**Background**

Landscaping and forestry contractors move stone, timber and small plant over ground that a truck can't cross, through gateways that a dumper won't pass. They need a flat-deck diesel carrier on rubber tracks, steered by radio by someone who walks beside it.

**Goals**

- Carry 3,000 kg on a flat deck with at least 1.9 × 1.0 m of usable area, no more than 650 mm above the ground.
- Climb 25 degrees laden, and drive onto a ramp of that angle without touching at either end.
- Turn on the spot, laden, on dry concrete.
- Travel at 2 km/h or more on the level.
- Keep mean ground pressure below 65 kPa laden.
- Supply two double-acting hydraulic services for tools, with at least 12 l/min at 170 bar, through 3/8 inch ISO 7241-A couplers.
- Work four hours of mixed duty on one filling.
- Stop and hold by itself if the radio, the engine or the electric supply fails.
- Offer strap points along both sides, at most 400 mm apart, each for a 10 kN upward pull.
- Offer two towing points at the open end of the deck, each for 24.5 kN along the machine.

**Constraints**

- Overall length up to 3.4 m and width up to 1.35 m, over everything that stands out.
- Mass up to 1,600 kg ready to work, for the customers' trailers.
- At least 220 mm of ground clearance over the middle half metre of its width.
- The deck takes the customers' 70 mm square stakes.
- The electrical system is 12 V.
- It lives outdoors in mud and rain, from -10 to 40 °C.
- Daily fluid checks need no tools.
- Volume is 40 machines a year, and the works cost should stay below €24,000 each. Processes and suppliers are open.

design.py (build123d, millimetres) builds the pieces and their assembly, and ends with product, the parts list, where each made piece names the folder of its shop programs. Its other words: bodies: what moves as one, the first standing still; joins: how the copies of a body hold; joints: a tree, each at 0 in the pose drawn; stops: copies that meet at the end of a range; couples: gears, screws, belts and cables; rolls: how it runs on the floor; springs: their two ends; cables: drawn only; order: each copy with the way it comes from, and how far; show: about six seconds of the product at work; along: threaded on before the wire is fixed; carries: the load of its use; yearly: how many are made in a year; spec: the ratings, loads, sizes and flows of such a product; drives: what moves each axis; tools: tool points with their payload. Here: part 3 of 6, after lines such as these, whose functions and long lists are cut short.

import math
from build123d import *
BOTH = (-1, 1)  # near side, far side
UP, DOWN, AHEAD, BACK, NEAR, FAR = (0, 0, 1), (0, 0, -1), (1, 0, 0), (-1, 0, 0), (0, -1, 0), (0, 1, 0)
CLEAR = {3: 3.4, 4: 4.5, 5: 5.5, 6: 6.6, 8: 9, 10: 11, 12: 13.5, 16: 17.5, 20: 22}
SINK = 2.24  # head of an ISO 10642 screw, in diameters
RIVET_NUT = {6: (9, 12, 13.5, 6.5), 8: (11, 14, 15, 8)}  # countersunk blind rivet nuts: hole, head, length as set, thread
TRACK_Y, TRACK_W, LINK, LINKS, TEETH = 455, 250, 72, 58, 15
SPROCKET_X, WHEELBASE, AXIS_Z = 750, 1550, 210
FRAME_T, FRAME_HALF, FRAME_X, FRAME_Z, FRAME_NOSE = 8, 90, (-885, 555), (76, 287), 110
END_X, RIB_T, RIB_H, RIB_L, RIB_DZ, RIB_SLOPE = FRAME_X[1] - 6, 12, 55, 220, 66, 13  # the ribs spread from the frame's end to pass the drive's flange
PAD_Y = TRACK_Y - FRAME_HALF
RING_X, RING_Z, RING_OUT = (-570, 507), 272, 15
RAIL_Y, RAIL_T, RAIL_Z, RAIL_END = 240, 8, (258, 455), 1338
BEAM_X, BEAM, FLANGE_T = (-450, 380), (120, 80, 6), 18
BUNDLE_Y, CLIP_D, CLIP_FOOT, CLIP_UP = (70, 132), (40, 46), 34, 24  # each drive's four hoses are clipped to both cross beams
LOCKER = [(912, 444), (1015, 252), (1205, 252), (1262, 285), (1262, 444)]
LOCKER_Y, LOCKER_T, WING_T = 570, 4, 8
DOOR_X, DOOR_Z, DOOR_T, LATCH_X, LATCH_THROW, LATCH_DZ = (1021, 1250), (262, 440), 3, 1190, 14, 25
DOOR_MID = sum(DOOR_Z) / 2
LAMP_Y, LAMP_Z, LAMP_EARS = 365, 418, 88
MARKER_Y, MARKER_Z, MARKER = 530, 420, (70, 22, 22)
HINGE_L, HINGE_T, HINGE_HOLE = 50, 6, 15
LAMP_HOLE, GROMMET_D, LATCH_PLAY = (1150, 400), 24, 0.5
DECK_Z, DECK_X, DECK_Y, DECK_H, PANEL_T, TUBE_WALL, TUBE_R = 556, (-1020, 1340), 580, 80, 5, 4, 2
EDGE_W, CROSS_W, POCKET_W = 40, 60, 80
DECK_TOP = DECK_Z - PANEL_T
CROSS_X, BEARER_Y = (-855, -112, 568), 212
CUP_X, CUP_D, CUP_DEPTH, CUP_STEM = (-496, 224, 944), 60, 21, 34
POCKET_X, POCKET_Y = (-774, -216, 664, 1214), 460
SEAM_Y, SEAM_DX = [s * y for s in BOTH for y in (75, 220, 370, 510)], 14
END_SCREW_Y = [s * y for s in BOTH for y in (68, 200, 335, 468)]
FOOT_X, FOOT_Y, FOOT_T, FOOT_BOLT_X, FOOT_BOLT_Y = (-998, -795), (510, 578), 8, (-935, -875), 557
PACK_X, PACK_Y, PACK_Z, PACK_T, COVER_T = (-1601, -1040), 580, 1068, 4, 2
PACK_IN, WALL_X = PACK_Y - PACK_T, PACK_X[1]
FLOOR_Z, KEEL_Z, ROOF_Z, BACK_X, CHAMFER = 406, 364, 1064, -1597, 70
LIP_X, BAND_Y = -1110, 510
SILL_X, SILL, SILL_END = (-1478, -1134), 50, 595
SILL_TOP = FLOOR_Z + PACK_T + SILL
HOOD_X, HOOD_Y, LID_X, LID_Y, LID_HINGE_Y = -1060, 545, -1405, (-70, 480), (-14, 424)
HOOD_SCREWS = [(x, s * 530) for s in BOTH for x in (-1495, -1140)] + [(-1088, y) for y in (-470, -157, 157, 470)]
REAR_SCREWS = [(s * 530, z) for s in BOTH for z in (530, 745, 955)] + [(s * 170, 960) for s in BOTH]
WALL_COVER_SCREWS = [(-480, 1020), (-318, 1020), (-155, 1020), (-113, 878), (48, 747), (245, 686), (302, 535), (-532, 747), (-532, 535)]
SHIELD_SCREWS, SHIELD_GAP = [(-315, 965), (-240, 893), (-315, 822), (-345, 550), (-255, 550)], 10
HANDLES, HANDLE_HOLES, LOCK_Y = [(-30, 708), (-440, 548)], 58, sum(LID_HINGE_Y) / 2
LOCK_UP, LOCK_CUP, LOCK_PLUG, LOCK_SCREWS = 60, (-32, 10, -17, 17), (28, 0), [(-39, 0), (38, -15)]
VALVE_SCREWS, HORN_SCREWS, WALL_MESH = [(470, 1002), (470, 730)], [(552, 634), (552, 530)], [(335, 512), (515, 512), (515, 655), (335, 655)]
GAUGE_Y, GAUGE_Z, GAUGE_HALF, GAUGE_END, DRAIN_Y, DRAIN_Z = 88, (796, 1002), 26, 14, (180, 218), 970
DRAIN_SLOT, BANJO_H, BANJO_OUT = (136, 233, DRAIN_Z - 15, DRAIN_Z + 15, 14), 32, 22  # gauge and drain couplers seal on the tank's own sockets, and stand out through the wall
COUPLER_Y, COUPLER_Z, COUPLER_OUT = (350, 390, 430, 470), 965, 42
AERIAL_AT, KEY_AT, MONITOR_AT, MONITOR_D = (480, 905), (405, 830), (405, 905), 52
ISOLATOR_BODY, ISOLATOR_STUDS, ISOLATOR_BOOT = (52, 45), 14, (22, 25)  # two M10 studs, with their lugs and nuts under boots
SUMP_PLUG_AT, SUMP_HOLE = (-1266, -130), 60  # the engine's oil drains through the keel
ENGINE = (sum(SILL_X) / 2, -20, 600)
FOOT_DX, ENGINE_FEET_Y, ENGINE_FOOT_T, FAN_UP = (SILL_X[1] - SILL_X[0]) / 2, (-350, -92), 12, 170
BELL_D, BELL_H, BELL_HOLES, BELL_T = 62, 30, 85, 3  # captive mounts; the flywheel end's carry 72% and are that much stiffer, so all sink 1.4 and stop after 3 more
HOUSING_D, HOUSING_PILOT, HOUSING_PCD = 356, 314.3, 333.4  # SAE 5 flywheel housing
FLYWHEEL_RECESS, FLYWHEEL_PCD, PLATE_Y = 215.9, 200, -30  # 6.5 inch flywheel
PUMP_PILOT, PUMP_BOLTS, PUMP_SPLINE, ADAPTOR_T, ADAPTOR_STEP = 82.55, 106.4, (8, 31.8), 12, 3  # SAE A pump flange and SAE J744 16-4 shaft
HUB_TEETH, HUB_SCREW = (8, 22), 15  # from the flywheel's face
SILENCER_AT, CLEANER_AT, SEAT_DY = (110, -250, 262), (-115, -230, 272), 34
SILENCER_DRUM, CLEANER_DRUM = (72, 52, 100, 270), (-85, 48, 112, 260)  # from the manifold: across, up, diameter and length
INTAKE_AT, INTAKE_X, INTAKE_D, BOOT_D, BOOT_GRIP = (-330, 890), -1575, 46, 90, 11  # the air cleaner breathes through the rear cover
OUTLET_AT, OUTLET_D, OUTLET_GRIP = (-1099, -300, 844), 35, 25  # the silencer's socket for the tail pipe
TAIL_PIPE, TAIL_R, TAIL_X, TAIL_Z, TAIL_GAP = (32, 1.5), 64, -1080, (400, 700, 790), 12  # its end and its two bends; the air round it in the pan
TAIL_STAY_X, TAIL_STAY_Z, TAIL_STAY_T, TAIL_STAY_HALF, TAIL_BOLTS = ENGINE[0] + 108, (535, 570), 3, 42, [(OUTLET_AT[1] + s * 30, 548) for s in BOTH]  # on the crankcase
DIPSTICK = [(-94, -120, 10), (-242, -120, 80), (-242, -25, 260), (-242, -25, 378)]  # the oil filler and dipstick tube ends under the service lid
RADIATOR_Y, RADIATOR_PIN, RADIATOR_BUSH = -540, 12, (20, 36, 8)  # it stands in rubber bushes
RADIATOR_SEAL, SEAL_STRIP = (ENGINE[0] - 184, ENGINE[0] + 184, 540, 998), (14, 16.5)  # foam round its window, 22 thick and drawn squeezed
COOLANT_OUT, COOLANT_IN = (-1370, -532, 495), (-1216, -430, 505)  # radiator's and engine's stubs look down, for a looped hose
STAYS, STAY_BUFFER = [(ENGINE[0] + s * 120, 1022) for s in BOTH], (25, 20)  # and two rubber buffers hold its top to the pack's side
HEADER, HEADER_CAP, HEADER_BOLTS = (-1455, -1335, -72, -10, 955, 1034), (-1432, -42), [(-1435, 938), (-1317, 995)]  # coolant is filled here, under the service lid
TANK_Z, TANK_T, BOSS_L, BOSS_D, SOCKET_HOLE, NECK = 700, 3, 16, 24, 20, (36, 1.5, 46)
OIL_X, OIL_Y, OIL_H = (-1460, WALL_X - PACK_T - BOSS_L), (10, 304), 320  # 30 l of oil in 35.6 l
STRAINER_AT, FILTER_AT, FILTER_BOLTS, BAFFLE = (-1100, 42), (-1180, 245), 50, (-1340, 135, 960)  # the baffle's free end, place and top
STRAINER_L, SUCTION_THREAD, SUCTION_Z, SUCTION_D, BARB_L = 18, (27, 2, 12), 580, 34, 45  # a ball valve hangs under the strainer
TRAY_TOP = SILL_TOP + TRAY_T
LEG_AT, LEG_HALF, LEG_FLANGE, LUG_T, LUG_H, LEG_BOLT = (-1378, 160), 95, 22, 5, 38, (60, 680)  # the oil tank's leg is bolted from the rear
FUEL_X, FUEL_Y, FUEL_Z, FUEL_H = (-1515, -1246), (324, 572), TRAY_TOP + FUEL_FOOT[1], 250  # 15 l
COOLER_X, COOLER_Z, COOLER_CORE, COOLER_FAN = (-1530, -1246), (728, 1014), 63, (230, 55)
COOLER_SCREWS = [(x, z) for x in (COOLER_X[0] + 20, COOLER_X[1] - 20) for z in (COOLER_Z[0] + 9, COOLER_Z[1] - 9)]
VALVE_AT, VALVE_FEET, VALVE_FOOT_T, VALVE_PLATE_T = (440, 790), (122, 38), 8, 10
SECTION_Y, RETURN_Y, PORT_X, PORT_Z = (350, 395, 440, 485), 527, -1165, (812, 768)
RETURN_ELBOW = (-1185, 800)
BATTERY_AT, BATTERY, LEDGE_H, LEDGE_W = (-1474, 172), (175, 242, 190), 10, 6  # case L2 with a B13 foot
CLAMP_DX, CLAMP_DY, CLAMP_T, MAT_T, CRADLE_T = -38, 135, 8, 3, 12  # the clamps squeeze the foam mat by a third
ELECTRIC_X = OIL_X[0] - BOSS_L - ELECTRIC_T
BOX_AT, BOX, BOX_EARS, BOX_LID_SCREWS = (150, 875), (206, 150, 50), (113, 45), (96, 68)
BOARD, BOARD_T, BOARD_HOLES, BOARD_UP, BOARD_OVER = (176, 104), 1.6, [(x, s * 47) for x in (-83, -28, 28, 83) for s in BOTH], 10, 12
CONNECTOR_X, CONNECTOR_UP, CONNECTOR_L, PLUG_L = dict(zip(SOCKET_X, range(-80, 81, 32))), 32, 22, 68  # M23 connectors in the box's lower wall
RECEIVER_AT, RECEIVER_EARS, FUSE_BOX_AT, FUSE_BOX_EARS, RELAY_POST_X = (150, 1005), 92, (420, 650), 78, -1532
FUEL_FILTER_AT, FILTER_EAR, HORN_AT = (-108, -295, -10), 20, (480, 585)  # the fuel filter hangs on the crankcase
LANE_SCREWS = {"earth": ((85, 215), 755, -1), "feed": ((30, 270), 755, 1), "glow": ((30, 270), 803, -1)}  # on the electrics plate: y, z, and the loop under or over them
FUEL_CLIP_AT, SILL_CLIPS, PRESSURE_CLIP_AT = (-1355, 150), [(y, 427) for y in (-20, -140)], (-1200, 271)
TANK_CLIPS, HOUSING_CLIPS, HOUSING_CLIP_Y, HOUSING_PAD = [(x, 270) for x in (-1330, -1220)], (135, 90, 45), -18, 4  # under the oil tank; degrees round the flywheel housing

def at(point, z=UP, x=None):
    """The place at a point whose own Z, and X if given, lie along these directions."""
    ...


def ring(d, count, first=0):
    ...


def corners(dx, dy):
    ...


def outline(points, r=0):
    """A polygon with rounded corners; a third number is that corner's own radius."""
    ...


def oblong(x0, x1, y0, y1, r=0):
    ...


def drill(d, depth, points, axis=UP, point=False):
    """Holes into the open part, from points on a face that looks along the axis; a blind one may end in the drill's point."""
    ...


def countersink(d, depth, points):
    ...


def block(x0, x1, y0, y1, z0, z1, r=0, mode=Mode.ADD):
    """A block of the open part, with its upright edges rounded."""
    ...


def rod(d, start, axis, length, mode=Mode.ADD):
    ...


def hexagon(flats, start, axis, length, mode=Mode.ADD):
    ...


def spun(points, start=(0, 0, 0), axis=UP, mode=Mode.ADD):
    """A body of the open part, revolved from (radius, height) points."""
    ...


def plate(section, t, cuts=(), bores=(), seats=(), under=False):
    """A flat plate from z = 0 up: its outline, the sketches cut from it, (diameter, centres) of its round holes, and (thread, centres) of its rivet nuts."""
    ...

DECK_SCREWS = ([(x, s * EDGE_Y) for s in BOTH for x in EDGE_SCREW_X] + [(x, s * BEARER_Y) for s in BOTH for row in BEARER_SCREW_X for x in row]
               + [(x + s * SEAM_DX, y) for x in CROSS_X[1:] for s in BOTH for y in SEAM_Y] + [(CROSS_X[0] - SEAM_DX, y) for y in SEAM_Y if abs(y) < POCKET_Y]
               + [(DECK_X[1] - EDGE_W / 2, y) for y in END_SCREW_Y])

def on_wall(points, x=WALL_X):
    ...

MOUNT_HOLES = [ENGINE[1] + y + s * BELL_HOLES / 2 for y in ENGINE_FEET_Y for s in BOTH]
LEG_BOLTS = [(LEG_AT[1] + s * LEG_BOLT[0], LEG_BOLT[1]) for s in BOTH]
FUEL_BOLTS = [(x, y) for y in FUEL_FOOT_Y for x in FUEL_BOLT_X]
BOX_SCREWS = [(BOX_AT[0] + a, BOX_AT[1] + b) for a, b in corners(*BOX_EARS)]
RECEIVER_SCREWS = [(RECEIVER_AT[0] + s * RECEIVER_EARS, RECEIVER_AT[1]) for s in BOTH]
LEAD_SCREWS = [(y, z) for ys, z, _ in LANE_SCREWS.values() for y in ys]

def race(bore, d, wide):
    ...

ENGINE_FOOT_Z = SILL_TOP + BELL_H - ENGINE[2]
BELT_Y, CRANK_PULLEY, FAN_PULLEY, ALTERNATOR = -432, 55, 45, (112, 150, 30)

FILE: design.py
HOUSING_HOLES = [(x, 0, z) for x, z in ring(HOUSING_PCD, 8, 22.5)]
FLYWHEEL_HOLES = [(x, PLATE_Y, z) for x, z in ring(FLYWHEEL_PCD, 6)]
MANIFOLD_HOLES = [(x, y + s * SEAT_DY, z) for x, y, z in (SILENCER_AT, CLEANER_AT) for s in BOTH]
FUEL_FILTER_HOLES = [tuple(Vector(FUEL_FILTER_AT) + (0, s * FILTER_EAR, FILTER_EAR)) for s in BOTH]
TAIL_STAY_HOLES = [tuple(Vector(TAIL_STAY_X, y, z) - Vector(ENGINE)) for y, z in TAIL_BOLTS]
HOUSING_PADS = [((x * (HOUSING_D / 2 + HOUSING_PAD), HOUSING_CLIP_Y, z * (HOUSING_D / 2 + HOUSING_PAD)), (x, 0, z)) for a in HOUSING_CLIPS for x, z in ring(2, 1, a)]


def make_engine_block():
    with BuildPart() as p:
        crankcase = outline([(-72, -160, 15), (72, -160, 15), (92, -78), (108, -70), (108, 30, 30), (76, 90, 30), (76, 215), (84, 215), (84, 290), (-84, 290), (-84, 215), (-76, 215), (-76, 90, 30), (-108, 30, 30), (-108, -70), (-92, -78)])
        extrude(Plane.XZ.offset(75) * crankcase, 310, dir=NEAR)
        extrude(Plane.XZ.offset(90) * outline([(-62, 290), (62, 290), (52, 350, 18), (-52, 350, 18)]), 280, dir=NEAR)  # rocker cover
        rod(44, (0, -320, 350), UP, 22)  # oil filler
        with BuildLine() as path:
            FilletPolyline(*DIPSTICK, radius=40)
        with BuildSketch(Plane(origin=DIPSTICK[0], z_dir=path.wire() % 0)):
            Circle(13)
        sweep(path=path.wire())
        rod(34, DIPSTICK[-1], UP, 20)
        hexagon(19, (SUMP_PLUG_AT[0] - ENGINE[0], SUMP_PLUG_AT[1] - ENGINE[1], -160), DOWN, 8)  # sump plug
        extrude(Plane.XZ.offset(385) * outline([(-70, -70), (70, -70), (70, 215), (-40, 215), (-150, 130), (-150, 50)], 35), 30, dir=NEAR)  # gear case
        spun([(0, -75), (150, -75), (HOUSING_D / 2, -55), (HOUSING_D / 2, 0), (HOUSING_PILOT / 2, 0), (HOUSING_PILOT / 2, -52), (145, -66), (0, -66)], axis=FAR)
        for s in BOTH:
            for y in ENGINE_FEET_Y:
                block(*sorted((s * 80, s * (FOOT_DX + 20))), y - 24, y + 24, ENGINE_FOOT_Z, ENGINE_FOOT_Z + ENGINE_FOOT_T, 10)
                extrude(Plane.XZ.offset(-y - 5) * outline([(s * 80, ENGINE_FOOT_Z + 5), (s * 150, ENGINE_FOOT_Z + 5), (s * 100, -20)]), 10, dir=NEAR)
        for x, y, z in (SILENCER_AT, CLEANER_AT):  # exhaust and inlet manifolds
            rod(40, (x, -350, z - 26), FAR, 240)
            block(x - 24, x + 24, y - 48, y + 48, z - 24, z, 12)
            for port in (-320, -230, -140):
                rod(32, (0, port, z - 28), (math.copysign(1, x), 0, 0), abs(x))
        rod(96, (ALTERNATOR[0], -412, ALTERNATOR[1]), FAR, 100)
        rod(16, (ALTERNATOR[0], -410, ALTERNATOR[1]), NEAR, 20)
        rod(2 * ALTERNATOR[2], (ALTERNATOR[0], BELT_Y - 8, ALTERNATOR[1]), FAR, 16)
        rod(76, (118, -70, 70), NEAR, 165)  # starter
        rod(46, (118, -70, 126), NEAR, 100)
        block(-140, -70, -385, -235, 70, 150, 12)  # injection pump
        rod(36, (-115, -235, 115), FAR, 70)  # fuel solenoid and throttle actuator
        rod(72, (-100, -180, 5), BACK, 80)  # oil filter
        rod(34, (-60, -368, 240), BACK, 58)  # thermostat housing, with the coolant's outlet
        rod(30, (-100, -368, 240), UP, 45)
        x, y, z = Vector(COOLANT_IN) - Vector(ENGINE)
        rod(32, (x, -380, z + 27), NEAR, -364 - y)  # coolant inlet
        rod(30, (x, y, z), UP, 27)
        for point, way in HOUSING_PADS:
            rod(22, point, tuple(-Vector(way)), 12)
            drill(8, 16, [point], way)
        rod(24, (0, -400, FAN_UP), NEAR, 52)  # water pump shaft
        rod(32, (0, -446, FAN_UP), NEAR, 6)
        rod(45.2, (0, 0, 0), NEAR, 420, Mode.SUBTRACT)
        drill(10, 22, HOUSING_HOLES, FAR)
        drill(8, 16, MANIFOLD_HOLES)
        drill(6, 16, FUEL_FILTER_HOLES, BACK)
        drill(8, 16, TAIL_STAY_HOLES, AHEAD)
        drill(CLEAR[10], ENGINE_FOOT_T, [(s * FOOT_DX, y, ENGINE_FOOT_Z) for s in BOTH for y in ENGINE_FEET_Y], DOWN)
    return p.part


def make_crankshaft():
    r = FLYWHEEL_RECESS / 2
    with BuildPart() as p:
        spun([(0, -442), (CRANK_PULLEY, -442), (CRANK_PULLEY, -422), (32, -422), (32, -415.2), (22.5, -415.2), (22.5, -65.8), (40, -65.8), (40, -62), (135, -62), (135, PLATE_Y + 5),
              (r, PLATE_Y + 5), (r, PLATE_Y), (80, PLATE_Y), (70, -46), (0, -46)], axis=FAR)
        drill(8, 16, FLYWHEEL_HOLES, FAR)
    return p.part


def make_engine_fan():
    with BuildPart() as p:
        spun([(12.1, 0), (FAN_PULLEY, 0), (FAN_PULLEY, 22), (52, 26), (52, 66), (0, 66), (0, 37), (16.1, 37), (16.1, 30.8), (12.1, 30.8)], (0, 0, 0.2), UP)
        for k in range(7):
            with Locations(Rot(0, 0, 360 * k / 7) * Pos(103, 0, 48) * Rot(28, 0, 0)):
                Box(112, 58, 3)
    return p.part


def make_fan_belt():
    def loop(grow):
        with BuildSketch() as s:
            with BuildLine():
                for x, z, r in ((0, 0, CRANK_PULLEY), (0, FAN_UP, FAN_PULLEY), ALTERNATOR):
                    CenterArc((x, z), r + grow, 0, 360)
            make_hull()
        return s.sketch

    with BuildPart() as p:
        with BuildSketch(Plane.XZ):
            add(loop(8))
            add(loop(0), mode=Mode.SUBTRACT)
        extrude(amount=5, both=True)
    return p.part


def splined(teeth, root, tip):
    return outline([q for k in range(teeth) for q in (ring(d, 1, 360 * (k + f) / teeth)[0] for d, f in ((root, -0.35), (tip, -0.15), (tip, 0.15), (root, 0.35)))])


def make_flywheel_plate():
    deep = HUB_TEETH[1] + 1
    with BuildPart() as p:
        rod(FLYWHEEL_RECESS - 0.1, (0, 0, 0), UP, 4)
        rod(118, (0, 0, 0), UP, deep)
        extrude(splined(24, 84.3, 94.3), deep, dir=UP, mode=Mode.SUBTRACT)
        drill(CLEAR[8], 4, [(x, y, 4) for x, y in ring(FLYWHEEL_PCD, 6)])
    return p.part


def make_pump_hub():
    """It takes the whole length of the pump's spline."""
    (z0, z1), end = HUB_TEETH, ADAPTOR_T - PLATE_Y - PUMP_SPLINE[0]
    with BuildPart() as p:
        extrude(Plane.XY.offset(z0) * splined(24, 84, 94), z1 - z0, dir=UP)
        rod(44, (0, 0, z1), UP, end - z1)
        extrude(Plane.XY.offset(z0) * splined(9, 13.05, 15.95), end - z0, dir=UP, mode=Mode.SUBTRACT)
        rod(9, (22, 0, HUB_SCREW), AHEAD, 30, Mode.SUBTRACT)
        drill(8, 16, [(22, 0, HUB_SCREW)], AHEAD)
    return p.part


PUMP_PORTS, SUCTION_KNEE, SUCTION_BARB = (62, 138), 196, 24  # the suction port is in the end cover, with a 45 degree barb


def make_pump_body():
    with BuildPart() as p:
        rod(PUMP_PILOT - 0.05, (0, 0, 0), DOWN, 6)
        extrude(outline([(-92, 0, 13), (0, -56, 47), (92, 0, 13), (0, 56, 47)]), 12, dir=UP)
        block(-42, 42, -50, 50, 12, 188, 22)
        for z in (30, 92, 104, 168):
            block(-43, 43, -51, 51, z, z + 4, 22)
        for z in PUMP_PORTS:
            hexagon(24, (0, 50, z), FAR, 10)
        rod(SUCTION_D + 4, (0, 0, 188), UP, SUCTION_KNEE - 188 + 4)
        rod(SUCTION_D, (0, 0, SUCTION_KNEE), (1, 0, 1), SUCTION_BARB)
        drill(CLEAR[10], 12, [(s * PUMP_BOLTS / 2, 0, 12) for s in BOTH])
        drill(18.1, 156, [(0, 0, -6)], DOWN)
        rod(34.2, (0, 0, 40), UP, 40, Mode.SUBTRACT)
    return p.part


def make_pump_shaft():
    start, end = PUMP_SPLINE
    with BuildPart() as p:
        spun([(0, -start), (9, -start), (9, 40.1), (17, 40.1), (17, 79.9), (9, 79.9), (9, 149), (0, 149)])
        extrude(Plane.XY.offset(-start) * splined(9, 13, 15.9), end - start, dir=DOWN)
    return p.part


def rubber_buffer(d, high, thread, stud, depth):
    """A stud points down from one plate, and the other is tapped."""
    r = thread / 2
    with BuildPart() as p:
        spun([(0, -stud), (r, -stud), (r, 0), (d / 2, 0), (d / 2, high), (r, high), (r, high - depth), (0, high - depth)])
    return p.part

def make_bell_mount():
    """The rubber lies under a steel bell, which stops its core in every direction; the flange runs along y."""
    r, end = BELL_D / 2, BELL_HOLES / 2
    with BuildPart() as p:
        extrude(outline([(0, -end - 28, 11), (r + 8, 0, r), (0, end + 28, 11), (-r - 8, 0, r)]), BELL_T, dir=UP)
        spun([(0, 0), (r - 1, 0), (r - 1, BELL_H - 5, 5), (14, BELL_H - 5), (14, BELL_H), (0, BELL_H)])
        drill(10, 14, [(0, 0, BELL_H)])
        drill(CLEAR[8], BELL_T, [(0, s * end, BELL_T) for s in BOTH])
    return p.part


def canister(dx, dz, d, length):
    """A drum along y on a flanged neck that sits on a manifold, in the open part."""
    block(-24, 24, -48, 48, 0, 6, 12)
    rod(36, (0, 0, 0), UP, dz)
    rod(36, (0, 0, dz - 10), (math.copysign(1, dx), 0, 0), abs(dx))
    spun([(0, -length / 2), (d / 2, -length / 2, 10), (d / 2, length / 2, 10), (0, length / 2)], (dx, 0, dz), FAR)
    drill(CLEAR[8], 6, [(0, s * SEAT_DY, 6) for s in BOTH])


def make_silencer():
    outlet = Vector(OUTLET_AT) - Vector(ENGINE) - Vector(SILENCER_AT)
    with BuildPart() as p:
        canister(*SILENCER_DRUM)
        rod(OUTLET_D, outlet, UP, SILENCER_DRUM[1] - outlet.Z)
        drill(TAIL_PIPE[0] + 0.2, OUTLET_GRIP, [outlet], DOWN)
        block(outlet.X - 1, outlet.X + 1, outlet.Y - OUTLET_D, outlet.Y + OUTLET_D, outlet.Z, outlet.Z + 18, mode=Mode.SUBTRACT)  # slit, for the clamp
    return p.part


def make_exhaust_clamp():
    """A stepped band for a lap joint: it grips the socket above z = 0 and the pipe below."""
    r, half = OUTLET_D / 2, 18
    with BuildPart() as p:
        rod(OUTLET_D + 3, (0, 0, -half), UP, 2 * half)
        block(-r - 13, -r, -9, 9, -half, half, 4)
        for s in BOTH:
            hexagon(10, (-r - 7, 9, s * half / 2), FAR, 5)
        rod(OUTLET_D, (0, 0, 0), UP, half, Mode.SUBTRACT)
        rod(TAIL_PIPE[0], (0, 0, 0), DOWN, half, Mode.SUBTRACT)
    return p.part


def make_air_cleaner():
    dx, dz, d, length = CLEANER_DRUM
    with BuildPart() as p:
        canister(*CLEANER_DRUM)
        rod(d + 8, (dx, 70, dz), FAR, 14)
        mouth = Vector(INTAKE_X, *INTAKE_AT) - Vector(ENGINE) - Vector(CLEANER_AT)
        rod(INTAKE_D, mouth, AHEAD, dx - mouth.X)
    return p.part


def make_intake_boot():
    """From the air cleaner's mouth; its lip lies on the rear cover, and its fold takes up the engine's shake."""
    r, lip, end = INTAKE_D / 2, BOOT_D / 2, INTAKE_X - BACK_X
    with BuildPart() as p:
        spun([(r, -BOOT_GRIP), (r + 3, -BOOT_GRIP), (r + 3, 0), (lip - 4, 7), (lip - 10, 13), (lip, end), (lip - 4, end), (lip - 13, 13), (lip - 8, 8), (r, 2)])
    return p.part


STAY_HOLES = [(x - ENGINE[0], STAY_BUFFER[1] - PACK_IN - RADIATOR_Y, z - SILL_TOP) for x, z in STAYS]


def make_radiator():
    half, fan = FOOT_DX + 18, ENGINE[2] + FAN_UP - SILL_TOP
    with BuildPart() as p:
        block(-half + 6, half - 6, -20, 20, 90, 500)
        with Locations(*[(x, -18, 295) for x in range(-170, 171, 20)]):
            Box(8, 4, 400, mode=Mode.SUBTRACT)
        for y, z0, z1 in ((-8, 50, 78), (-20, 78, 95), (-20, 495, 540)):  # the bottom tank steps back from the grille's screw
            block(-half, half, y, 26, z0, z1, 6)
        block(-half + 6, half - 6, 20, 74, 120, 495, 10)  # shroud
        rod(340, (0, 74, fan), NEAR, 50, Mode.SUBTRACT)
        rod(30, (-100, 26, 518), FAR, 24)
        rod(30, Vector(COOLANT_OUT) - (ENGINE[0], RADIATOR_Y, SILL_TOP), UP, 20)
        for s in BOTH:
            block(s * FOOT_DX - 18, s * FOOT_DX + 18, -16, 16, RADIATOR_BUSH[2], 50)
            rod(RADIATOR_PIN, (s * FOOT_DX, 0, RADIATOR_BUSH[2]), DOWN, 16)
        for x, y, z in STAY_HOLES:
            block(x - 14, x + 14, y, y + 24, 540, z + 13, 3)
        drill(6, 20, STAY_HOLES, NEAR)
    return p.part


def make_radiator_seal():
    (x0, x1, z0, z1), (wide, thick) = RADIATOR_SEAL, SEAL_STRIP
    return plate(oblong(x0, x1, z0, z1), thick, [oblong(x0 + wide, x1 - wide, z0 + wide, z1 - wide)])


def make_radiator_bush():
    d, flange, high = RADIATOR_BUSH
    with BuildPart() as p:
        spun([(RADIATOR_PIN / 2, -8), (d / 2, -8), (d / 2, 0), (flange / 2, 0), (flange / 2, high), (RADIATOR_PIN / 2, high)])
    return p.part


def make_header_tank():
    x0, x1, y0, y1, z0, z1 = HEADER
    with BuildPart() as p:
        block(*HEADER, 10)
        extrude(Plane.XZ.offset(-y1) * oblong(x0, x1 + 32, z0 - 31, z1 - 20, 10), 4, dir=FAR)
        rod(44, (*HEADER_CAP, z1), UP, 18)
        drill(CLEAR[8], 4, [(x, y1, z) for x, z in HEADER_BOLTS], NEAR)
    return p.part


# ---------------------------------------------------------------- Bought: hydraulics

VALVE_X = WALL_X - PACK_T - VALVE_PLATE_T
COOLER_MID, COOLER_OUT = (sum(COOLER_X) / 2, sum(COOLER_Z) / 2), (COOLER_X[1] - 16, COOLER_Z[1] - 22)
COOLER_IN = (COOLER_X[0] + 46, PACK_IN - COOLER_CORE - 31, COOLER_Z[1] - 14)  # the mouth of its elbow


def make_valve_bank():
    deep = PORT_X - VALVE_X
    with BuildPart() as p:
        block(-VALVE_FOOT_T, 0, -133, 133, -50, 50)
        for y in [y - VALVE_AT[0] for y in (*SECTION_Y, RETURN_Y)]:
            block(deep + 12, -26, y - 21, y + 21, -45, 45, 3)
            for s in BOTH:
                rod(38, (-62, y, s * 45), (0, 0, s), 62)  # solenoid coils
                block(-98, -76, y - 10, y + 10, *sorted((s * 72, s * 98)))
            for z in PORT_Z:
                hexagon(19, (deep + 12, y, z - VALVE_AT[1]), BACK, 12)
        block(-95, -8, -98, 98, -25, 25)
        hexagon(30, (deep + 12, RETURN_Y - VALVE_AT[0], PORT_Z[1] - VALVE_AT[1]), BACK, 12)
        knee = Vector(RETURN_ELBOW[0] - VALVE_X, RETURN_Y - VALVE_AT[0], PORT_Z[1] - VALVE_AT[1])  # the return's swivel elbow
        rod(24, knee, AHEAD, PORT_X - RETURN_ELBOW[0])
        rod(26, knee - (0, 0, 14), UP, RETURN_ELBOW[1] - PORT_Z[1] + 14)
        drill(CLEAR[8], VALVE_FOOT_T, [(-VALVE_FOOT_T, y, z) for y, z in corners(*VALVE_FEET)], BACK)
    return p.part


def make_oil_cooler():
    (x0, x1), (z0, z1), (fan, deep) = COOLER_X, COOLER_Z, COOLER_FAN
    y = PACK_IN - COOLER_CORE
    hub = (COOLER_MID[0], y, COOLER_MID[1])
    with BuildPart() as p:
        block(x0, x1, y, PACK_IN, z0, z1, 3)
        for x in (x0, x1 - 32):  # end tanks; the bypass joins them
            block(x, x + 32, y - 13, y + 3, z0, z1, 3)
        with Locations(*[(COOLER_MID[0], PACK_IN - 2, z) for z in range(z0 + 24, z1 - 20, 14)]):
            Box(x1 - x0 - 40, 4, 6, mode=Mode.SUBTRACT)
        rod(fan, hub, NEAR, deep - 15)
        rod(fan - 12, (hub[0], y - 14, hub[2]), NEAR, deep, Mode.SUBTRACT)
        rod(90, hub, NEAR, deep)
        rod(24, (x0 + 16, y - 13, COOLER_IN[2]), NEAR, 18)
        rod(26, COOLER_IN, BACK, 44)
        hexagon(27, (COOLER_OUT[0], y - 13, COOLER_OUT[1]), NEAR, 10)
        drill(6, 14, [(x, PACK_IN, z) for x, z in COOLER_SCREWS], FAR)
    return p.part


def make_horn():
    """From the wall's inner face; it sounds through the mesh."""
    (y, top), (_, low) = HORN_SCREWS
    with BuildPart() as p:
        block(-14, 0, y - 11, y + 11, low - 11, top + 11, 3)
        block(-14, -10, HORN_AT[0], y, HORN_AT[1] - 12, HORN_AT[1] + 12)
        spun([(0, 0), (42, 0, 3), (42, 14), (26, 22), (26, 44, 6), (0, 44)], (-4, *HORN_AT), BACK)
        drill(8, 14, on_wall(HORN_SCREWS, 0), AHEAD)
    return p.part


def make_return_filter():
    with BuildPart() as p:
        extrude(outline([(-FILTER_BOLTS - 26, 0, 11), (0, -50, 40), (FILTER_BOLTS + 26, 0, 11), (0, 50, 40)]), 8, dir=UP)
        spun([(0, -150), (32, -150, 8), (32, 0), (36, 0), (36, 32, 6), (0, 32)])
        rod(24, (0, 20, 19), FAR, 32)
        drill(CLEAR[6], 8, [(s * FILTER_BOLTS, 0, 8) for s in BOTH])
    return p.part


def tank_cap(d, high):
    with BuildPart() as p:
        spun([(0, -14), (NECK[0] / 2, -14), (NECK[0] / 2, 0), (d / 2, 0), (d / 2, high, 5), (0, high)])
        drill(8, high, [(x, y, high) for x, y in ring(d + 3, 10)])
    return p.part


def make_suction_strainer():
    with BuildPart() as p:
        spun([(0, -130), (16, -130), (16, -14), (NECK[0] / 2, -14), (NECK[0] / 2, 0), (0, 0)])
        hexagon(46, (0, 0, 0), UP, STRAINER_L)
        drill(SUCTION_THREAD[0], SUCTION_THREAD[2] + 2, [(0, 0, STRAINER_L)])
    return p.part


def make_suction_valve():
    """It hangs from the strainer, with its barb toward the far side; its handle is wired open, and shut only to change the pump or its hose."""
    (d, _, stud), down = SUCTION_THREAD, TANK_Z - BOSS_L - STRAINER_L - SUCTION_Z
    with BuildPart() as p:
        spun([(0, -stud), (d / 2, -stud), (d / 2, 0), (15, 0), (15, 12), (19, 14), (19, 46), (15, 48), (15, 58), (18, 60), (18, down + 19, 12), (0, down + 19)])
        for z in (0, 48):
            hexagon(32, (0, 0, z), UP, 10)
        rod(12, (0, 0, 30), AHEAD, 30)
        block(28, 36, -5, 5, 4, 56, 2)
        rod(SUCTION_D, (0, 0, down - 0.1), NEAR, BARB_L)
    return p.part


STUD_L = 9  # of what screws into a tank socket, which takes one from each end


def make_oil_drain_plug():
    with BuildPart() as p:
        spun([(0, -STUD_L), (6, -STUD_L), (6, 0), (8.5, 0), (8.5, 4), (0, 4)])
        hexagon(6, (0, 0, 4), DOWN, 7, Mode.SUBTRACT)
    return p.part


NIPPLE_L = 30


def socket_fitting(d):
    """A hose nipple or a sensor, with a body of this diameter."""
    with BuildPart() as p:
        spun([(0, -STUD_L), (6, -STUD_L), (6, 0), (d / 2, 0), (d / 2, NIPPLE_L), (0, NIPPLE_L)])
        hexagon(17, (0, 0, 0), UP, 7)
    return p.part


def make_fuel_tap():
    with BuildPart() as p:
        spun([(0, -12), (6, -12), (6, 0), (8, 0), (8, 22), (4, 22), (4, 32), (0, 32)])
        hexagon(19, (0, 0, 0), UP, 6)
        rod(6, (0, 0, 15), AHEAD, 22)
    return p.part


def make_fuel_sender():
    """A float rides on its stem."""
    deep = BOSS_L + FUEL_H - 15
    with BuildPart() as p:
        spun([(0, -deep), (15, -deep), (15, 25 - deep), (6, 25 - deep), (6, -14), (NECK[0] / 2, -14), (NECK[0] / 2, 0), (12, 0), (12, 22, 3), (0, 22)])
        hexagon(41, (0, 0, 0), UP, 10)
    return p.part


def make_fuel_filter():
    with BuildPart() as p:
        block(-30, 30, -10, FILTER_EAR + 10, 0, 6, 4)
        block(-10, 10, -10, 10, 6, 30)
        spun([(0, -95), (22, -95, 8), (22, -14), (24, -14), (24, 10), (0, 10)], (0, 0, 42), FAR)
        rod(8, (-40, 0, 42), AHEAD, 80)
        drill(CLEAR[6], 6, [(s * FILTER_EAR, FILTER_EAR, 6) for s in BOTH])
    return p.part


def make_sight_gauge():
    half = (GAUGE_Z[1] - GAUGE_Z[0]) / 2
    with BuildPart() as p:
        block(-GAUGE_HALF, GAUGE_HALF, -half - GAUGE_END, half + GAUGE_END, 0, 12, GAUGE_HALF - 4)
        drill(12.2, 12, [(0, s * half, 12) for s in BOTH])
    return p.part


def make_gauge_glass():
    half = (GAUGE_Z[1] - GAUGE_Z[0]) / 2
    with BuildPart() as p:
        block(-22, 22, 14 - half, half - 14, 12, 24, 8)
        chamfer(p.edges().group_by(Axis.Z)[-1], 3)
    return p.part


def make_quick_coupler():
    """ISO 7241-A 3/8 socket, hanging from a bulkhead elbow."""
    with BuildPart() as p:
        rod(18, (0, 0, -30), UP, 30 + COUPLER_OUT)
        hexagon(24, (0, 0, 0), UP, 9)
        spun([(0, -12), (11, -12, 5), (11, 105), (15, 105), (15, 118), (17, 118), (17, 126), (15, 126), (15, 148), (12, 148), (12, 180), (8, 180), (8, 160), (0, 160)], (0, 0, COUPLER_OUT), NEAR)
    return p.part


def make_coupler_sleeve():
    with BuildPart() as p:
        spun([(11, 26), (14, 26), (16, 34), (16, 60), (14, 64), (14, 70), (16, 74), (16, 105), (11, 105)], (0, 0, COUPLER_OUT), NEAR)
    return p.part


def make_coupler_nut():
    with BuildPart() as p:
        hexagon(24, (0, 0, 0), UP, 7)
        rod(18, (0, 0, 0), UP, 7, Mode.SUBTRACT)
    return p.part


def make_drain_coupler():
    """A banjo: it hangs still while its hollow bolt is screwed in."""
    with BuildPart() as p:
        rod(20, (0, 0, 0), UP, BANJO_H)
        spun([(0, 0), (9, 0), (9, 40), (6, 40), (6, 70), (0, 70)], (0, 0, BANJO_OUT), NEAR)
        drill(12.2, BANJO_H, [(0, 0, BANJO_H)])
    return p.part


def make_drain_cap():
    with BuildPart() as p:
        spun([(6, 40), (10, 40), (10, 80, 3), (0, 80), (0, 70), (6, 70)], (0, 0, BANJO_OUT), NEAR)
    return p.part


# ---------------------------------------------------------------- Bought: electrics

POSTS = [(0, s * 92) for s in BOTH]


def make_battery():
    x, y, high = BATTERY[0] / 2, BATTERY[1] / 2, BATTERY[2]
    with BuildPart() as p:
        block(-x, x, -y, y, 0, LEDGE_H, 6)
        block(LEDGE_W - x, x - LEDGE_W, LEDGE_W - y, y - LEDGE_W, LEDGE_H, high - 24, 6)
        block(-x, x, -y, y, high - 24, high, 8)
        for a, b in POSTS:
            block(a - 24, a + 24, b - 32, b + 32, high - 20, high, 6, Mode.SUBTRACT)
            rod(18, (a, b, high - 20), UP, 19)
    return p.part


def make_battery_mat():
    x, y = BATTERY[0] / 2, BATTERY[1] / 2
    return plate(oblong(-x, x, -y, y, 6), MAT_T)


def make_battery_terminal():
    return race(18, 30, 16)


def make_battery_fuse():
    with BuildPart() as p:
        add(make_battery_terminal())
        block(-12, 12, -12, 12, 16, 50, 3)
        rod(18, (0, 0, 0), UP, 20, Mode.SUBTRACT)
    return p.part


CONNECTORS = [(x, -BOX[1] / 2, CONNECTOR_UP) for x in CONNECTOR_X.values()]
BOARD_SCREWS = [(x, y + BOARD_OVER) for x, y in BOARD_HOLES]


def make_controller_box():
    x, y, high = BOX[0] / 2, BOX[1] / 2, BOX[2]
    with BuildPart() as p:
        block(-x, x, -y, y, 0, high, 8)
        block(4 - x, x - 4, 4 - y, y - 4, 3, high, 4, Mode.SUBTRACT)
        for a, b in corners(*BOX_LID_SCREWS):
            rod(11, (a, b, 3), UP, high - 3)
        for a, b in BOARD_SCREWS:
            rod(7, (a, b, 3), UP, BOARD_UP - 3)
        for a, b in corners(*BOX_EARS):
            block(*sorted((a * 0.9, a * 1.09)), b - 10, b + 10, 0, 4, 3)
        drill(CLEAR[6], 4, [(a, b, 4) for a, b in corners(*BOX_EARS)])
        drill(4, 14, [(a, b, high) for a, b in corners(*BOX_LID_SCREWS)])
        drill(3, 8, [(a, b, BOARD_UP) for a, b in BOARD_SCREWS])
        drill(20, 4, CONNECTORS, NEAR)
    return p.part


def make_controller_lid():
    with BuildPart() as p:
        block(-BOX[0] / 2, BOX[0] / 2, -BOX[1] / 2, BOX[1] / 2, 0, 4, 8)
        drill(CLEAR[4], 4, [(a, b, 4) for a, b in corners(*BOX_LID_SCREWS)])
    return p.part


PLUG_AT = CONNECTOR_L - 10


def make_panel_connector():
    with BuildPart() as p:
        spun([(0, -6), (10, -6), (10, PLUG_AT - 2), (11.5, PLUG_AT - 2), (11.5, CONNECTOR_L), (9, CONNECTOR_L), (9, 8), (0, 8)])
        hexagon(25, (0, 0, 0), UP, 5)
    return p.part


def make_harness_plug():
    """From the box's wall; its knurled nut draws it home."""
    with BuildPart() as p:
        spun([(11.5, PLUG_AT), (13, PLUG_AT), (13, 30), (12, 30), (12, PLUG_L - 8), (10, PLUG_L - 8), (10, PLUG_L, 3), (0, PLUG_L), (0, CONNECTOR_L), (11.5, CONNECTOR_L)])
    return p.part


def make_cable_gland():
    with BuildPart() as p:
        spun([(6.5, -6), (10, -6), (10, 0), (11, 0), (11, 22, 4), (6.5, 22)])
        hexagon(24, (0, 0, 0), UP, 5)
        rod(13, (0, 0, 0), UP, 5, Mode.SUBTRACT)
    return p.part


def eared_box(w, h, deep, ears):
    """A sealed case with two fixing ears, in the open part."""
    block(-ears - 10, ears + 10, -12, 12, 0, 4, 6)
    block(-w / 2, w / 2, -h / 2, h / 2, 0, deep, 10)
    block(-w / 2 - 2, w / 2 + 2, -h / 2 - 2, h / 2 + 2, deep - 14, deep - 10, 12)
    drill(CLEAR[6], 4, [(s * ears, 0, 4) for s in BOTH])


def make_radio_receiver():
    with BuildPart() as p:
        eared_box(136, 76, 44, RECEIVER_EARS)
        for d, y in ((16, -24), (14, 0), (10, 24)):  # screwed plugs for CAN, stop contacts and aerial
            rod(d, (-68, y, 20), BACK, 14)
    return p.part


def make_radio_aerial():
    with BuildPart() as p:
        spun([(0, -16), (6, -16), (6, 0), (22, 0), (22, 6), (14, 16, 6), (0, 16)])
    return p.part


RELAY_CASE = (128, 110, 58)
RELAY_GLANDS = ([((RELAY_CASE[0] / 2, y, RELAY_CASE[2] / 2), AHEAD) for y in (-30, 30)] + [((x, RELAY_CASE[1] / 2, RELAY_CASE[2] / 2), FAR) for x in (-40, 0, 40)]
                + [((-RELAY_CASE[0] / 2, -30, RELAY_CASE[2] / 2), BACK), ((-20, -RELAY_CASE[1] / 2, RELAY_CASE[2] / 2), NEAR)])


def make_relay_box():
    with BuildPart() as p:
        eared_box(*RELAY_CASE, FUSE_BOX_EARS)
        for point, axis in RELAY_GLANDS:
            drill(20, 8, [point], axis)
    return p.part


def make_stop_button():
    with BuildPart() as p:
        spun([(0, -14), (11, -14), (11, 0), (14.75, 0), (14.75, 11), (8, 11), (8, 20), (20, 20), (20, 30, 6), (12, 39, 10), (0, 39)])
    return p.part


def make_isolator_knob():
    with BuildPart() as p:
        spun([(0, -14), (11, -14), (11, 0), (22, 0), (22, 10, 3), (0, 10)])
        block(-22, 22, -5, 5, 10, 28, 4)
    return p.part


def make_key_switch():
    with BuildPart() as p:
        spun([(0, -44), (10, -44), (10, -16), (11, -16), (11, 0), (14.75, 0), (14.75, 10), (9, 14), (0, 14)])
        block(-1.2, 1.2, -5, 5, 6, 14, mode=Mode.SUBTRACT)
    return p.part


def make_engine_monitor():
    r = MONITOR_D / 2
    with BuildPart() as p:
        spun([(0, -44), (r - 2, -44), (r - 2, -24), (r, -24), (r, 0), (r + 3, 0), (r + 3, 6, 2), (r - 3, 6), (r - 3, 4), (0, 4)])
    return p.part


def make_stop_contacts():
    with BuildPart() as p:
        rod(30, (0, 0, 0), UP, 14)
        block(-19, 19, -15, 15, 14, 45, 3)
        drill(22, 13, [(0, 0, 0)], DOWN)
    return p.part


def make_isolator_contacts():
    (d, deep), (boot, long) = ISOLATOR_BODY, ISOLATOR_BOOT
    with BuildPart() as p:
        spun([(0, 0), (d / 2, 0), (d / 2, deep, 2), (0, deep)])
        for s in BOTH:
            spun([(0, 0), (boot / 2, 0), (boot / 2, long + 3, 5), (0, long + 3)], (s * ISOLATOR_STUDS, 0, deep - 3))
        block(-9, 9, 0, d / 2 + 8, 14, 36, 2)  # plug of the auxiliary contact
        drill(22, 13, [(0, 0, 0)], DOWN)
    return p.part


def make_lamp_housing():
    with BuildPart() as p:
        block(-LAMP_EARS - 9, LAMP_EARS + 9, -11, 11, 0, 4, 6)
        block(-77, 77, -18, 18, 0, 38, 4)
        rod(11.6, (0, 0, 0), DOWN, 14)  # cable gland, through the locker's wall
        drill(CLEAR[6], 4, [(s * LAMP_EARS, 0, 4) for s in BOTH])
    return p.part


def make_lamp_lens():
    with BuildPart() as p:
        block(-74, 74, -16, 16, 38, 43, 3)
    return p.part


def make_marker_lamp():
    w, h, deep = MARKER
    with BuildPart() as p:
        block(-w / 2, w / 2, -h / 2, h / 2, 0, deep, 6)
        chamfer(p.edges().group_by(Axis.Z)[-1], 2)
        rod(12, (0, 0, 0), DOWN, 20)  # hollow stud for the lead
    return p.part


# ---------------------------------------------------------------- Bought: fittings and fasteners

def make_ring_saddle():
    with BuildPart() as p:
        extrude(Plane.YZ.offset(-16) * outline([(-26, 0), (26, 0), (13, 28, 10), (-13, 28, 10)]), 32, dir=AHEAD)
        rod(15.2, (-16, 0, RING_OUT), AHEAD, 32, Mode.SUBTRACT)
    return p.part


def make_lashing_ring():
    with BuildPart() as p:
        with BuildLine(Plane.XY.offset(RING_OUT)) as path:
            FilletPolyline((-29, -42), (-29, 0), (29, 0), (29, -42), radius=11)
            ThreePointArc((29, -42), (0, -71), (-29, -42))
        with BuildSketch(Plane(origin=(-29, -42, RING_OUT), z_dir=FAR)):
            Circle(7.5)
        sweep(path=path.wire())
    return p.part


def make_tow_eye():
    with BuildPart() as p:
        spun([(0, -36), (10, -36), (10, 0), (22, 0), (22, 20, 4), (14, 32), (0, 32)])
        with Locations(at((0, 0, 63), FAR)):
            Torus(32, 8)
    return p.part


def hinge_leaf(way):
    """A leaf on that side of the pin, which lies along y at the top of the leaves; the fixed one (+1) has the outer knuckles and the pin."""
    half, r = HINGE_L / 2, HINGE_T - 0.2
    with BuildPart() as p:
        block(*sorted((way * (HINGE_T + 0.2), way * half)), -half, half, 0, HINGE_T, 3)
        for y0, y1 in ((-half, -10.1), (10.1, half)) if way > 0 else ((-10, 10),):
            rod(2 * r, (0, y0, HINGE_T), FAR, y1 - y0)
            block(*sorted((way * 2, way * 10)), y0, y1, 0, HINGE_T)
        rod(5 if way > 0 else 5.1, (0, -11, HINGE_T), FAR, 22, Mode.ADD if way > 0 else Mode.SUBTRACT)
        countersink(5, HINGE_T, [(way * HINGE_HOLE, s * HINGE_HOLE, HINGE_T) for s in BOTH])
    return p.part


def make_latch_body():
    """From the door's inner face; its cup stands out through the door."""
    with BuildPart() as p:
        block(-37.8, 37.8, -16.8, 16.8, -16, DOOR_T + 2, 4)
        block(-12, 12, -LATCH_DZ - 6, LATCH_DZ + 6, -3, 0, 4)
        block(-LATCH_THROW - 4, 12, -11.1, 11.1, -13.1, DOOR_T + 2, mode=Mode.SUBTRACT)
        block(-LATCH_THROW - 4, 40, -7.1, 7.1, -13.1, 0.1 - WING_T - LATCH_PLAY, mode=Mode.SUBTRACT)
        drill(CLEAR[3], 3, [(0, s * LATCH_DZ, 0) for s in BOTH])
    return p.part


def make_latch_bolt():
    with BuildPart() as p:
        block(-4, 12, -11, 11, -13, DOOR_T)
        extrude(Plane.XZ.offset(-7) * outline([(10, -13), (45, -13), (50, -9.5), (50, -WING_T - LATCH_PLAY), (10, -WING_T - LATCH_PLAY)]), 14, dir=NEAR)
    return p.part


LOCK_TOP, CAM_Z = COVER_T + 4, -PACK_T - LATCH_PLAY


def make_lid_lock_body():
    with BuildPart() as p:
        block(-46, 46, -22, 22, COVER_T, LOCK_TOP, 5)
        block(*LOCK_CUP, -14, COVER_T, 5)
        block(*[v - math.copysign(2, v) for v in LOCK_CUP], -12, LOCK_TOP, 3, Mode.SUBTRACT)
        rod(19, (*LOCK_PLUG, CAM_Z + 0.1), UP, COVER_T - CAM_Z)
        drill(12.1, 12, [(*LOCK_PLUG, LOCK_TOP)])
        extrude(Pos(*LOCK_PLUG, CAM_Z) * outline([(-1.5, -1.5), (8.3, -1.5), (8.3, 8.3, 8), (-1.5, 8.3)]), 3.1, dir=UP, mode=Mode.SUBTRACT)  # a quarter turn for the plug's lug
        countersink(5, 4, [(x, y, LOCK_TOP) for x, y in LOCK_SCREWS])
    return p.part


def make_lid_lock_cam():
    """The key's plug with the cam that turns in under the rear rail."""
    x, y = LOCK_PLUG
    with BuildPart() as p:
        block(x - 8, x + 8, y - 8, y + 45, CAM_Z - 3, CAM_Z, 7)
        rod(12, (x, y, CAM_Z), UP, LOCK_TOP - CAM_Z)
        block(x - 1.5, x + 1.5, y, y + 8, CAM_Z, CAM_Z + 3)
        block(x - 0.8, x + 0.8, y - 4, y + 4, 0, LOCK_TOP, mode=Mode.SUBTRACT)
    return p.part


def edge_trim(window, t):
    """A rubber channel all round a window in a plate of this thickness."""
    def grown(by):
        x0, x1, y0, y1, r = window
        return x0 - by, x1 + by, y0 - by, y1 + by, r + by

    with BuildPart() as p:
        for by, z0, z1, mode in ((4, -2, 0, Mode.ADD), (0, 0, t, Mode.ADD), (4, t, t + 2, Mode.ADD), (-3, -2, t + 2, Mode.SUBTRACT)):
            block(*grown(by)[:4], z0, z1, grown(by)[4], mode)
    return p.part


def grommet(hole, bore, t, lip=2):
    r = hole / 2
    with BuildPart() as p:
        spun([(bore / 2, -3), (r + lip, -3), (r + lip, 0), (r, 0), (r, t), (r + lip, t), (r + lip, t + 3), (bore / 2, t + 3)])
    return p.part


def make_handle():
    x = HANDLE_HOLES
    with BuildPart() as p:
        with BuildSketch(Plane.XZ):
            add(outline([(-x - 16, 0), (14 - x, 0), (24 - x, 17, 4), (x - 24, 17, 4), (x - 14, 0), (x + 16, 0), (x + 16, 8), (x - 10, 8), (x - 19, 24, 8), (19 - x, 24, 8), (10 - x, 8), (-x - 16, 8)]))
        extrude(amount=11, both=True)
        block(-x - 16, x + 16, -11, 11, 0, 24, 10, Mode.INTERSECT)
        drill(CLEAR[6], 8, [(s * x, 0, 8) for s in BOTH])
    return p.part


FLATS = {5: 8, 6: 10, 8: 13, 10: 16, 12: 18, 16: 24, 20: 30}


def make_screw(kind, d, length):
    """Hexagon ("hex", "flange") and socket ("cap", "button", "sunk") screws; the shank points down from the face that bears."""
    r = d / 2
    tip = [(0, -length), (r - 0.5, -length), (r, 0.5 - length)]
    with BuildPart() as p:
        if kind == "sunk":
            spun(tip + [(r, r - SINK * r), (SINK * r, 0), (0, 0)])
        elif kind == "cap":
            spun(tip + [(r, 0), (0.75 * d + 0.5 * (d < 6), 0), (0.75 * d + 0.5 * (d < 6), d), (0, d)])
        elif kind == "button":
            spun(tip + [(r, 0), (1.1 * d, 0), (1.1 * d, 0.15 * d), (0.85 * d, 0.15 * d), (0.45 * d, 0.55 * d), (0, 0.55 * d)])
        elif kind == "flange":
            spun(tip + [(r, 0), (1.08 * d, 0), (1.08 * d, 0.15 * d), (0.7 * d, 0.3 * d), (0, 0.3 * d)])
            hexagon(FLATS[d], (0, 0, 0), UP, 0.95 * d)
        else:
            spun(tip + [(r, 0), (0, 0)])
            hexagon(FLATS[d], (0, 0, 0), UP, 0.625 * d)
        if kind in ("sunk", "cap", "button"):
            hexagon(0.65 * d, (0, 0, {"sunk": 0, "cap": d, "button": 0.55 * d}[kind]), DOWN, 0.38 * d, Mode.SUBTRACT)
    return p.part


def make_nut(d):
    with BuildPart() as p:
        spun([(d / 2, 0), (1.08 * d, 0), (1.08 * d, 0.15 * d), (0.7 * d, 0.3 * d), (d / 2, 0.3 * d)])
        hexagon(FLATS[d], (0, 0, 0), UP, d)
        rod(d, (0, 0, 0), UP, d, Mode.SUBTRACT)
    return p.part


SEALED_NUT = (21.5, 18.5)  # length of the closed nut, and depth of its thread


def rivet_nut(d, sealed=False):
    """From the face in which its head lies flush; the collar that folds out behind the wall is left off."""
    hole, head, length, thread = RIVET_NUT[d]
    neck, r = length - thread, hole / 2
    end = [(d / 2, -SEALED_NUT[1]), (0, -SEALED_NUT[1]), (0, -SEALED_NUT[0]), (r, -SEALED_NUT[0])] if sealed else [(d / 2, -length), (r, -length)]
    with BuildPart() as p:
        spun([(head / 2, 0), (r - 1, 0), (r - 1, -neck), (d / 2, -neck), *end, (r, r - head / 2)])
    return p.part


def make_stud(d, length):
    with BuildPart() as p:
        rod(d, (0, 0, 0), DOWN, length)
    return p.part


# ---------------------------------------------------------------- Where the copies sit; the near side's come first

def out(s):
    return (0, s, 0)


def on_axles(xs, z, dy):
    """Both ends of the axles of both tracks, looking outward from the track's middle."""
    return [at((x, s * TRACK_Y + e * dy, z), out(e)) for s in BOTH for x in xs for e in BOTH]


def in_line(x, z=AXIS_Z, axis=AHEAD):
    """On the tensioner's line of both tracks."""
    return [at((x, s * TRACK_Y, z), axis, out(s)) for s in BOTH]


def facing(x, points, axis=AHEAD):
    return [at((x, y, z), axis) for y, z in points]


def lying(z, points, axis=UP):
    return [at((x, y, z), axis) for x, y in points]


def across(y, points, axis=NEAR):
    return [at((x, y, z), axis) for x, z in points]


def on(place, points, z=0):
    return [place * Pos(x, y, z) for x, y in points]


def rib_place(s, e):
    """The lower (-1) or upper drive rib on side s, with one edge of its heel on the frame's end."""
    cos, sin = math.cos(math.radians(RIB_SLOPE)), math.sin(math.radians(RIB_SLOPE))
    return at((END_X + sin * RIB_T / 2, s * PAD_Y, AXIS_Z + e * RIB_DZ), (-e * s * sin, 0, s * cos), (cos, 0, e * sin)) * Pos(0, 0, -RIB_T / 2)


HERE = [Location()]
WING_Y = LOCKER_Y + WING_T
DOOR_HINGES = [at((DOOR_X[0] - 1, s * (WING_Y + DOOR_T), DOOR_MID), out(s), BACK) for s in BOTH]
LID_HINGES = [at((LID_X, y, ROOF_Z + COVER_T)) for y in LID_HINGE_Y]
LATCHES = [at((LATCH_X, s * WING_Y, DOOR_MID), out(s)) for s in BOTH]
LAMPS = facing(LOCKER[-1][0], [(s * LAMP_Y, LAMP_Z) for s in BOTH])
RINGS = [at((x, s * (TRACK_Y + FRAME_HALF), RING_Z), out(s), (-s, 0, 0)) for s in BOTH for x in RING_X]
MOTORS = [at((SPROCKET_X, s * PAD_Y, AXIS_Z), out(s), (-s, 0, 0)) for s in BOTH]
HUBS = [at((SPROCKET_X, s * PAD_Y, AXIS_Z), out(s)) for s in BOTH]
HOSE_GUARDS = [at((SPROCKET_X, s * RAIL_Y, 0), UP, (s, 0, 0)) for s in BOTH]
CLIPS = [at((x, y + s * CLIP_FOOT, RAIL_Z[0] + BEAM[1]), UP, out(-s)) for x in BEAM_X for y, s in zip(BUNDLE_Y, BOTH)]
MARKERS = [(s * MARKER_Y, MARKER_Z) for s in BOTH]
CUPS = [(x, s * BEARER_Y) for s in BOTH for x in CUP_X]
POCKETS = [(x, s) for s in BOTH for x in POCKET_X]
FEET_BOLTS = [(x, s * FOOT_BOLT_Y) for s in BOTH for x in FOOT_BOLT_X]
DECK_LOW = DECK_TOP - DECK_H
CRANK = Location(ENGINE)
FLYWHEEL = CRANK * at((0, PLATE_Y, 0), FAR)
PUMP = CRANK * at((0, ADAPTOR_T, 0), FAR)
ENGINE_FEET = [(x, ENGINE[1] + y) for y in ENGINE_FEET_Y for x in SILL_X]
MOUNT_SCREWS = [(x, y) for x in SILL_X for y in MOUNT_HOLES]
SILL_FACE = SILL_X[0] + SILL / 2

PACK_CLIPS = {
    "Lead clip": [at((ELECTRIC_X, y, z), BACK, (0, 0, way)) for ys, z, way in LANE_SCREWS.values() for y in ys],
    "Loom clip": [at((*FUEL_CLIP_AT, TRAY_TOP))] + [at((SILL_FACE, *p), AHEAD, UP) for p in SILL_CLIPS]
    + [at((*p, TANK_Z - BOSS_L), DOWN, FAR) for p in TANK_CLIPS] + [CRANK * at(point, way, NEAR) for point, way in HOUSING_PADS],
    "Pressure hose clip": [at((*PRESSURE_CLIP_AT, TRAY_TOP), UP, NEAR)],
}
OIL_TOP, WALL_IN = TANK_Z + OIL_H, WALL_X - PACK_T
CASE = at((ELECTRIC_X, *BOX_AT), BACK, NEAR)
RECEIVER = at((ELECTRIC_X, *RECEIVER_AT), BACK, NEAR)
RELAYS = at((RELAY_POST_X, *FUSE_BOX_AT), BACK, NEAR)
FUEL_FILTER = CRANK * at(FUEL_FILTER_AT, BACK, NEAR)
GAUGE = facing(WALL_IN, [(GAUGE_Y, sum(GAUGE_Z) / 2)])
GRIPS = facing(WALL_X + COVER_T, HANDLES)
GRIP_HOLES = [(s * HANDLE_HOLES, 0) for s in BOTH]
SHIELD_X, REAR_X, SWITCH_X, CLAMP_Z = WALL_X - SHIELD_GAP, BACK_X - COVER_T, BACK_X + PACK_T, TRAY_TOP + CRADLE_T
CLAMPS = [at((BATTERY_AT[0] + CLAMP_DX, BATTERY_AT[1] + s * CLAMP_DY, CLAMP_Z), UP, (s, 0, 0)) for s in BOTH]
TERMINALS = lying(CLAMP_Z - LEDGE_H + BATTERY[2] - 20, [(BATTERY_AT[0] + x, BATTERY_AT[1] + y) for x, y in POSTS])
LAMP_HOLES = [(s * LAMP_EARS, 0) for s in BOTH]
RELAY_HOLES, FILTER_HOLES = [(s * FUSE_BOX_EARS, 0) for s in BOTH], [(s * FILTER_EAR, FILTER_EAR) for s in BOTH]
FLIP = Rot(180, 0, 0)

# Rivet nuts: the copy that holds them, their thread, their places
SEATS = [
    ("End rail-1", 6, lying(DECK_TOP, [(DECK_X[1] - EDGE_W / 2, y) for y in END_SCREW_Y])),
    *[(f"Cross bearer-{k + 1}", 6, lying(DECK_TOP, [p for p in DECK_SCREWS if abs(p[0] - x) == SEAM_DX])) for k, x in enumerate(CROSS_X)],
    ("Pack wall-1", 8, facing(WALL_X, WALL_COVER_SCREWS) + lying(ROOF_Z, [p for p in HOOD_SCREWS if p[0] > LIP_X])),
    ("Rear rail-1", 8, facing(BACK_X, [p for p in REAR_SCREWS if abs(p[0]) < BAND_Y], BACK)),
    ("Equipment tray-1", 8, lying(TRAY_TOP, FUEL_BOLTS + [FUEL_CLIP_AT, PRESSURE_CLIP_AT])),
    ("Tank leg-1", 8, facing(LEG_AT[0], LEG_BOLTS, BACK)),
    ("Relay post-1", 6, on(RELAYS, RELAY_HOLES)),
    ("Electrics plate-1", 6, facing(ELECTRIC_X, BOX_SCREWS + RECEIVER_SCREWS, BACK)),
    ("Electrics plate-1", 8, facing(ELECTRIC_X, LEAD_SCREWS, BACK)),
    ("Rear sill-1", 8, facing(SILL_FACE, SILL_CLIPS)),
]
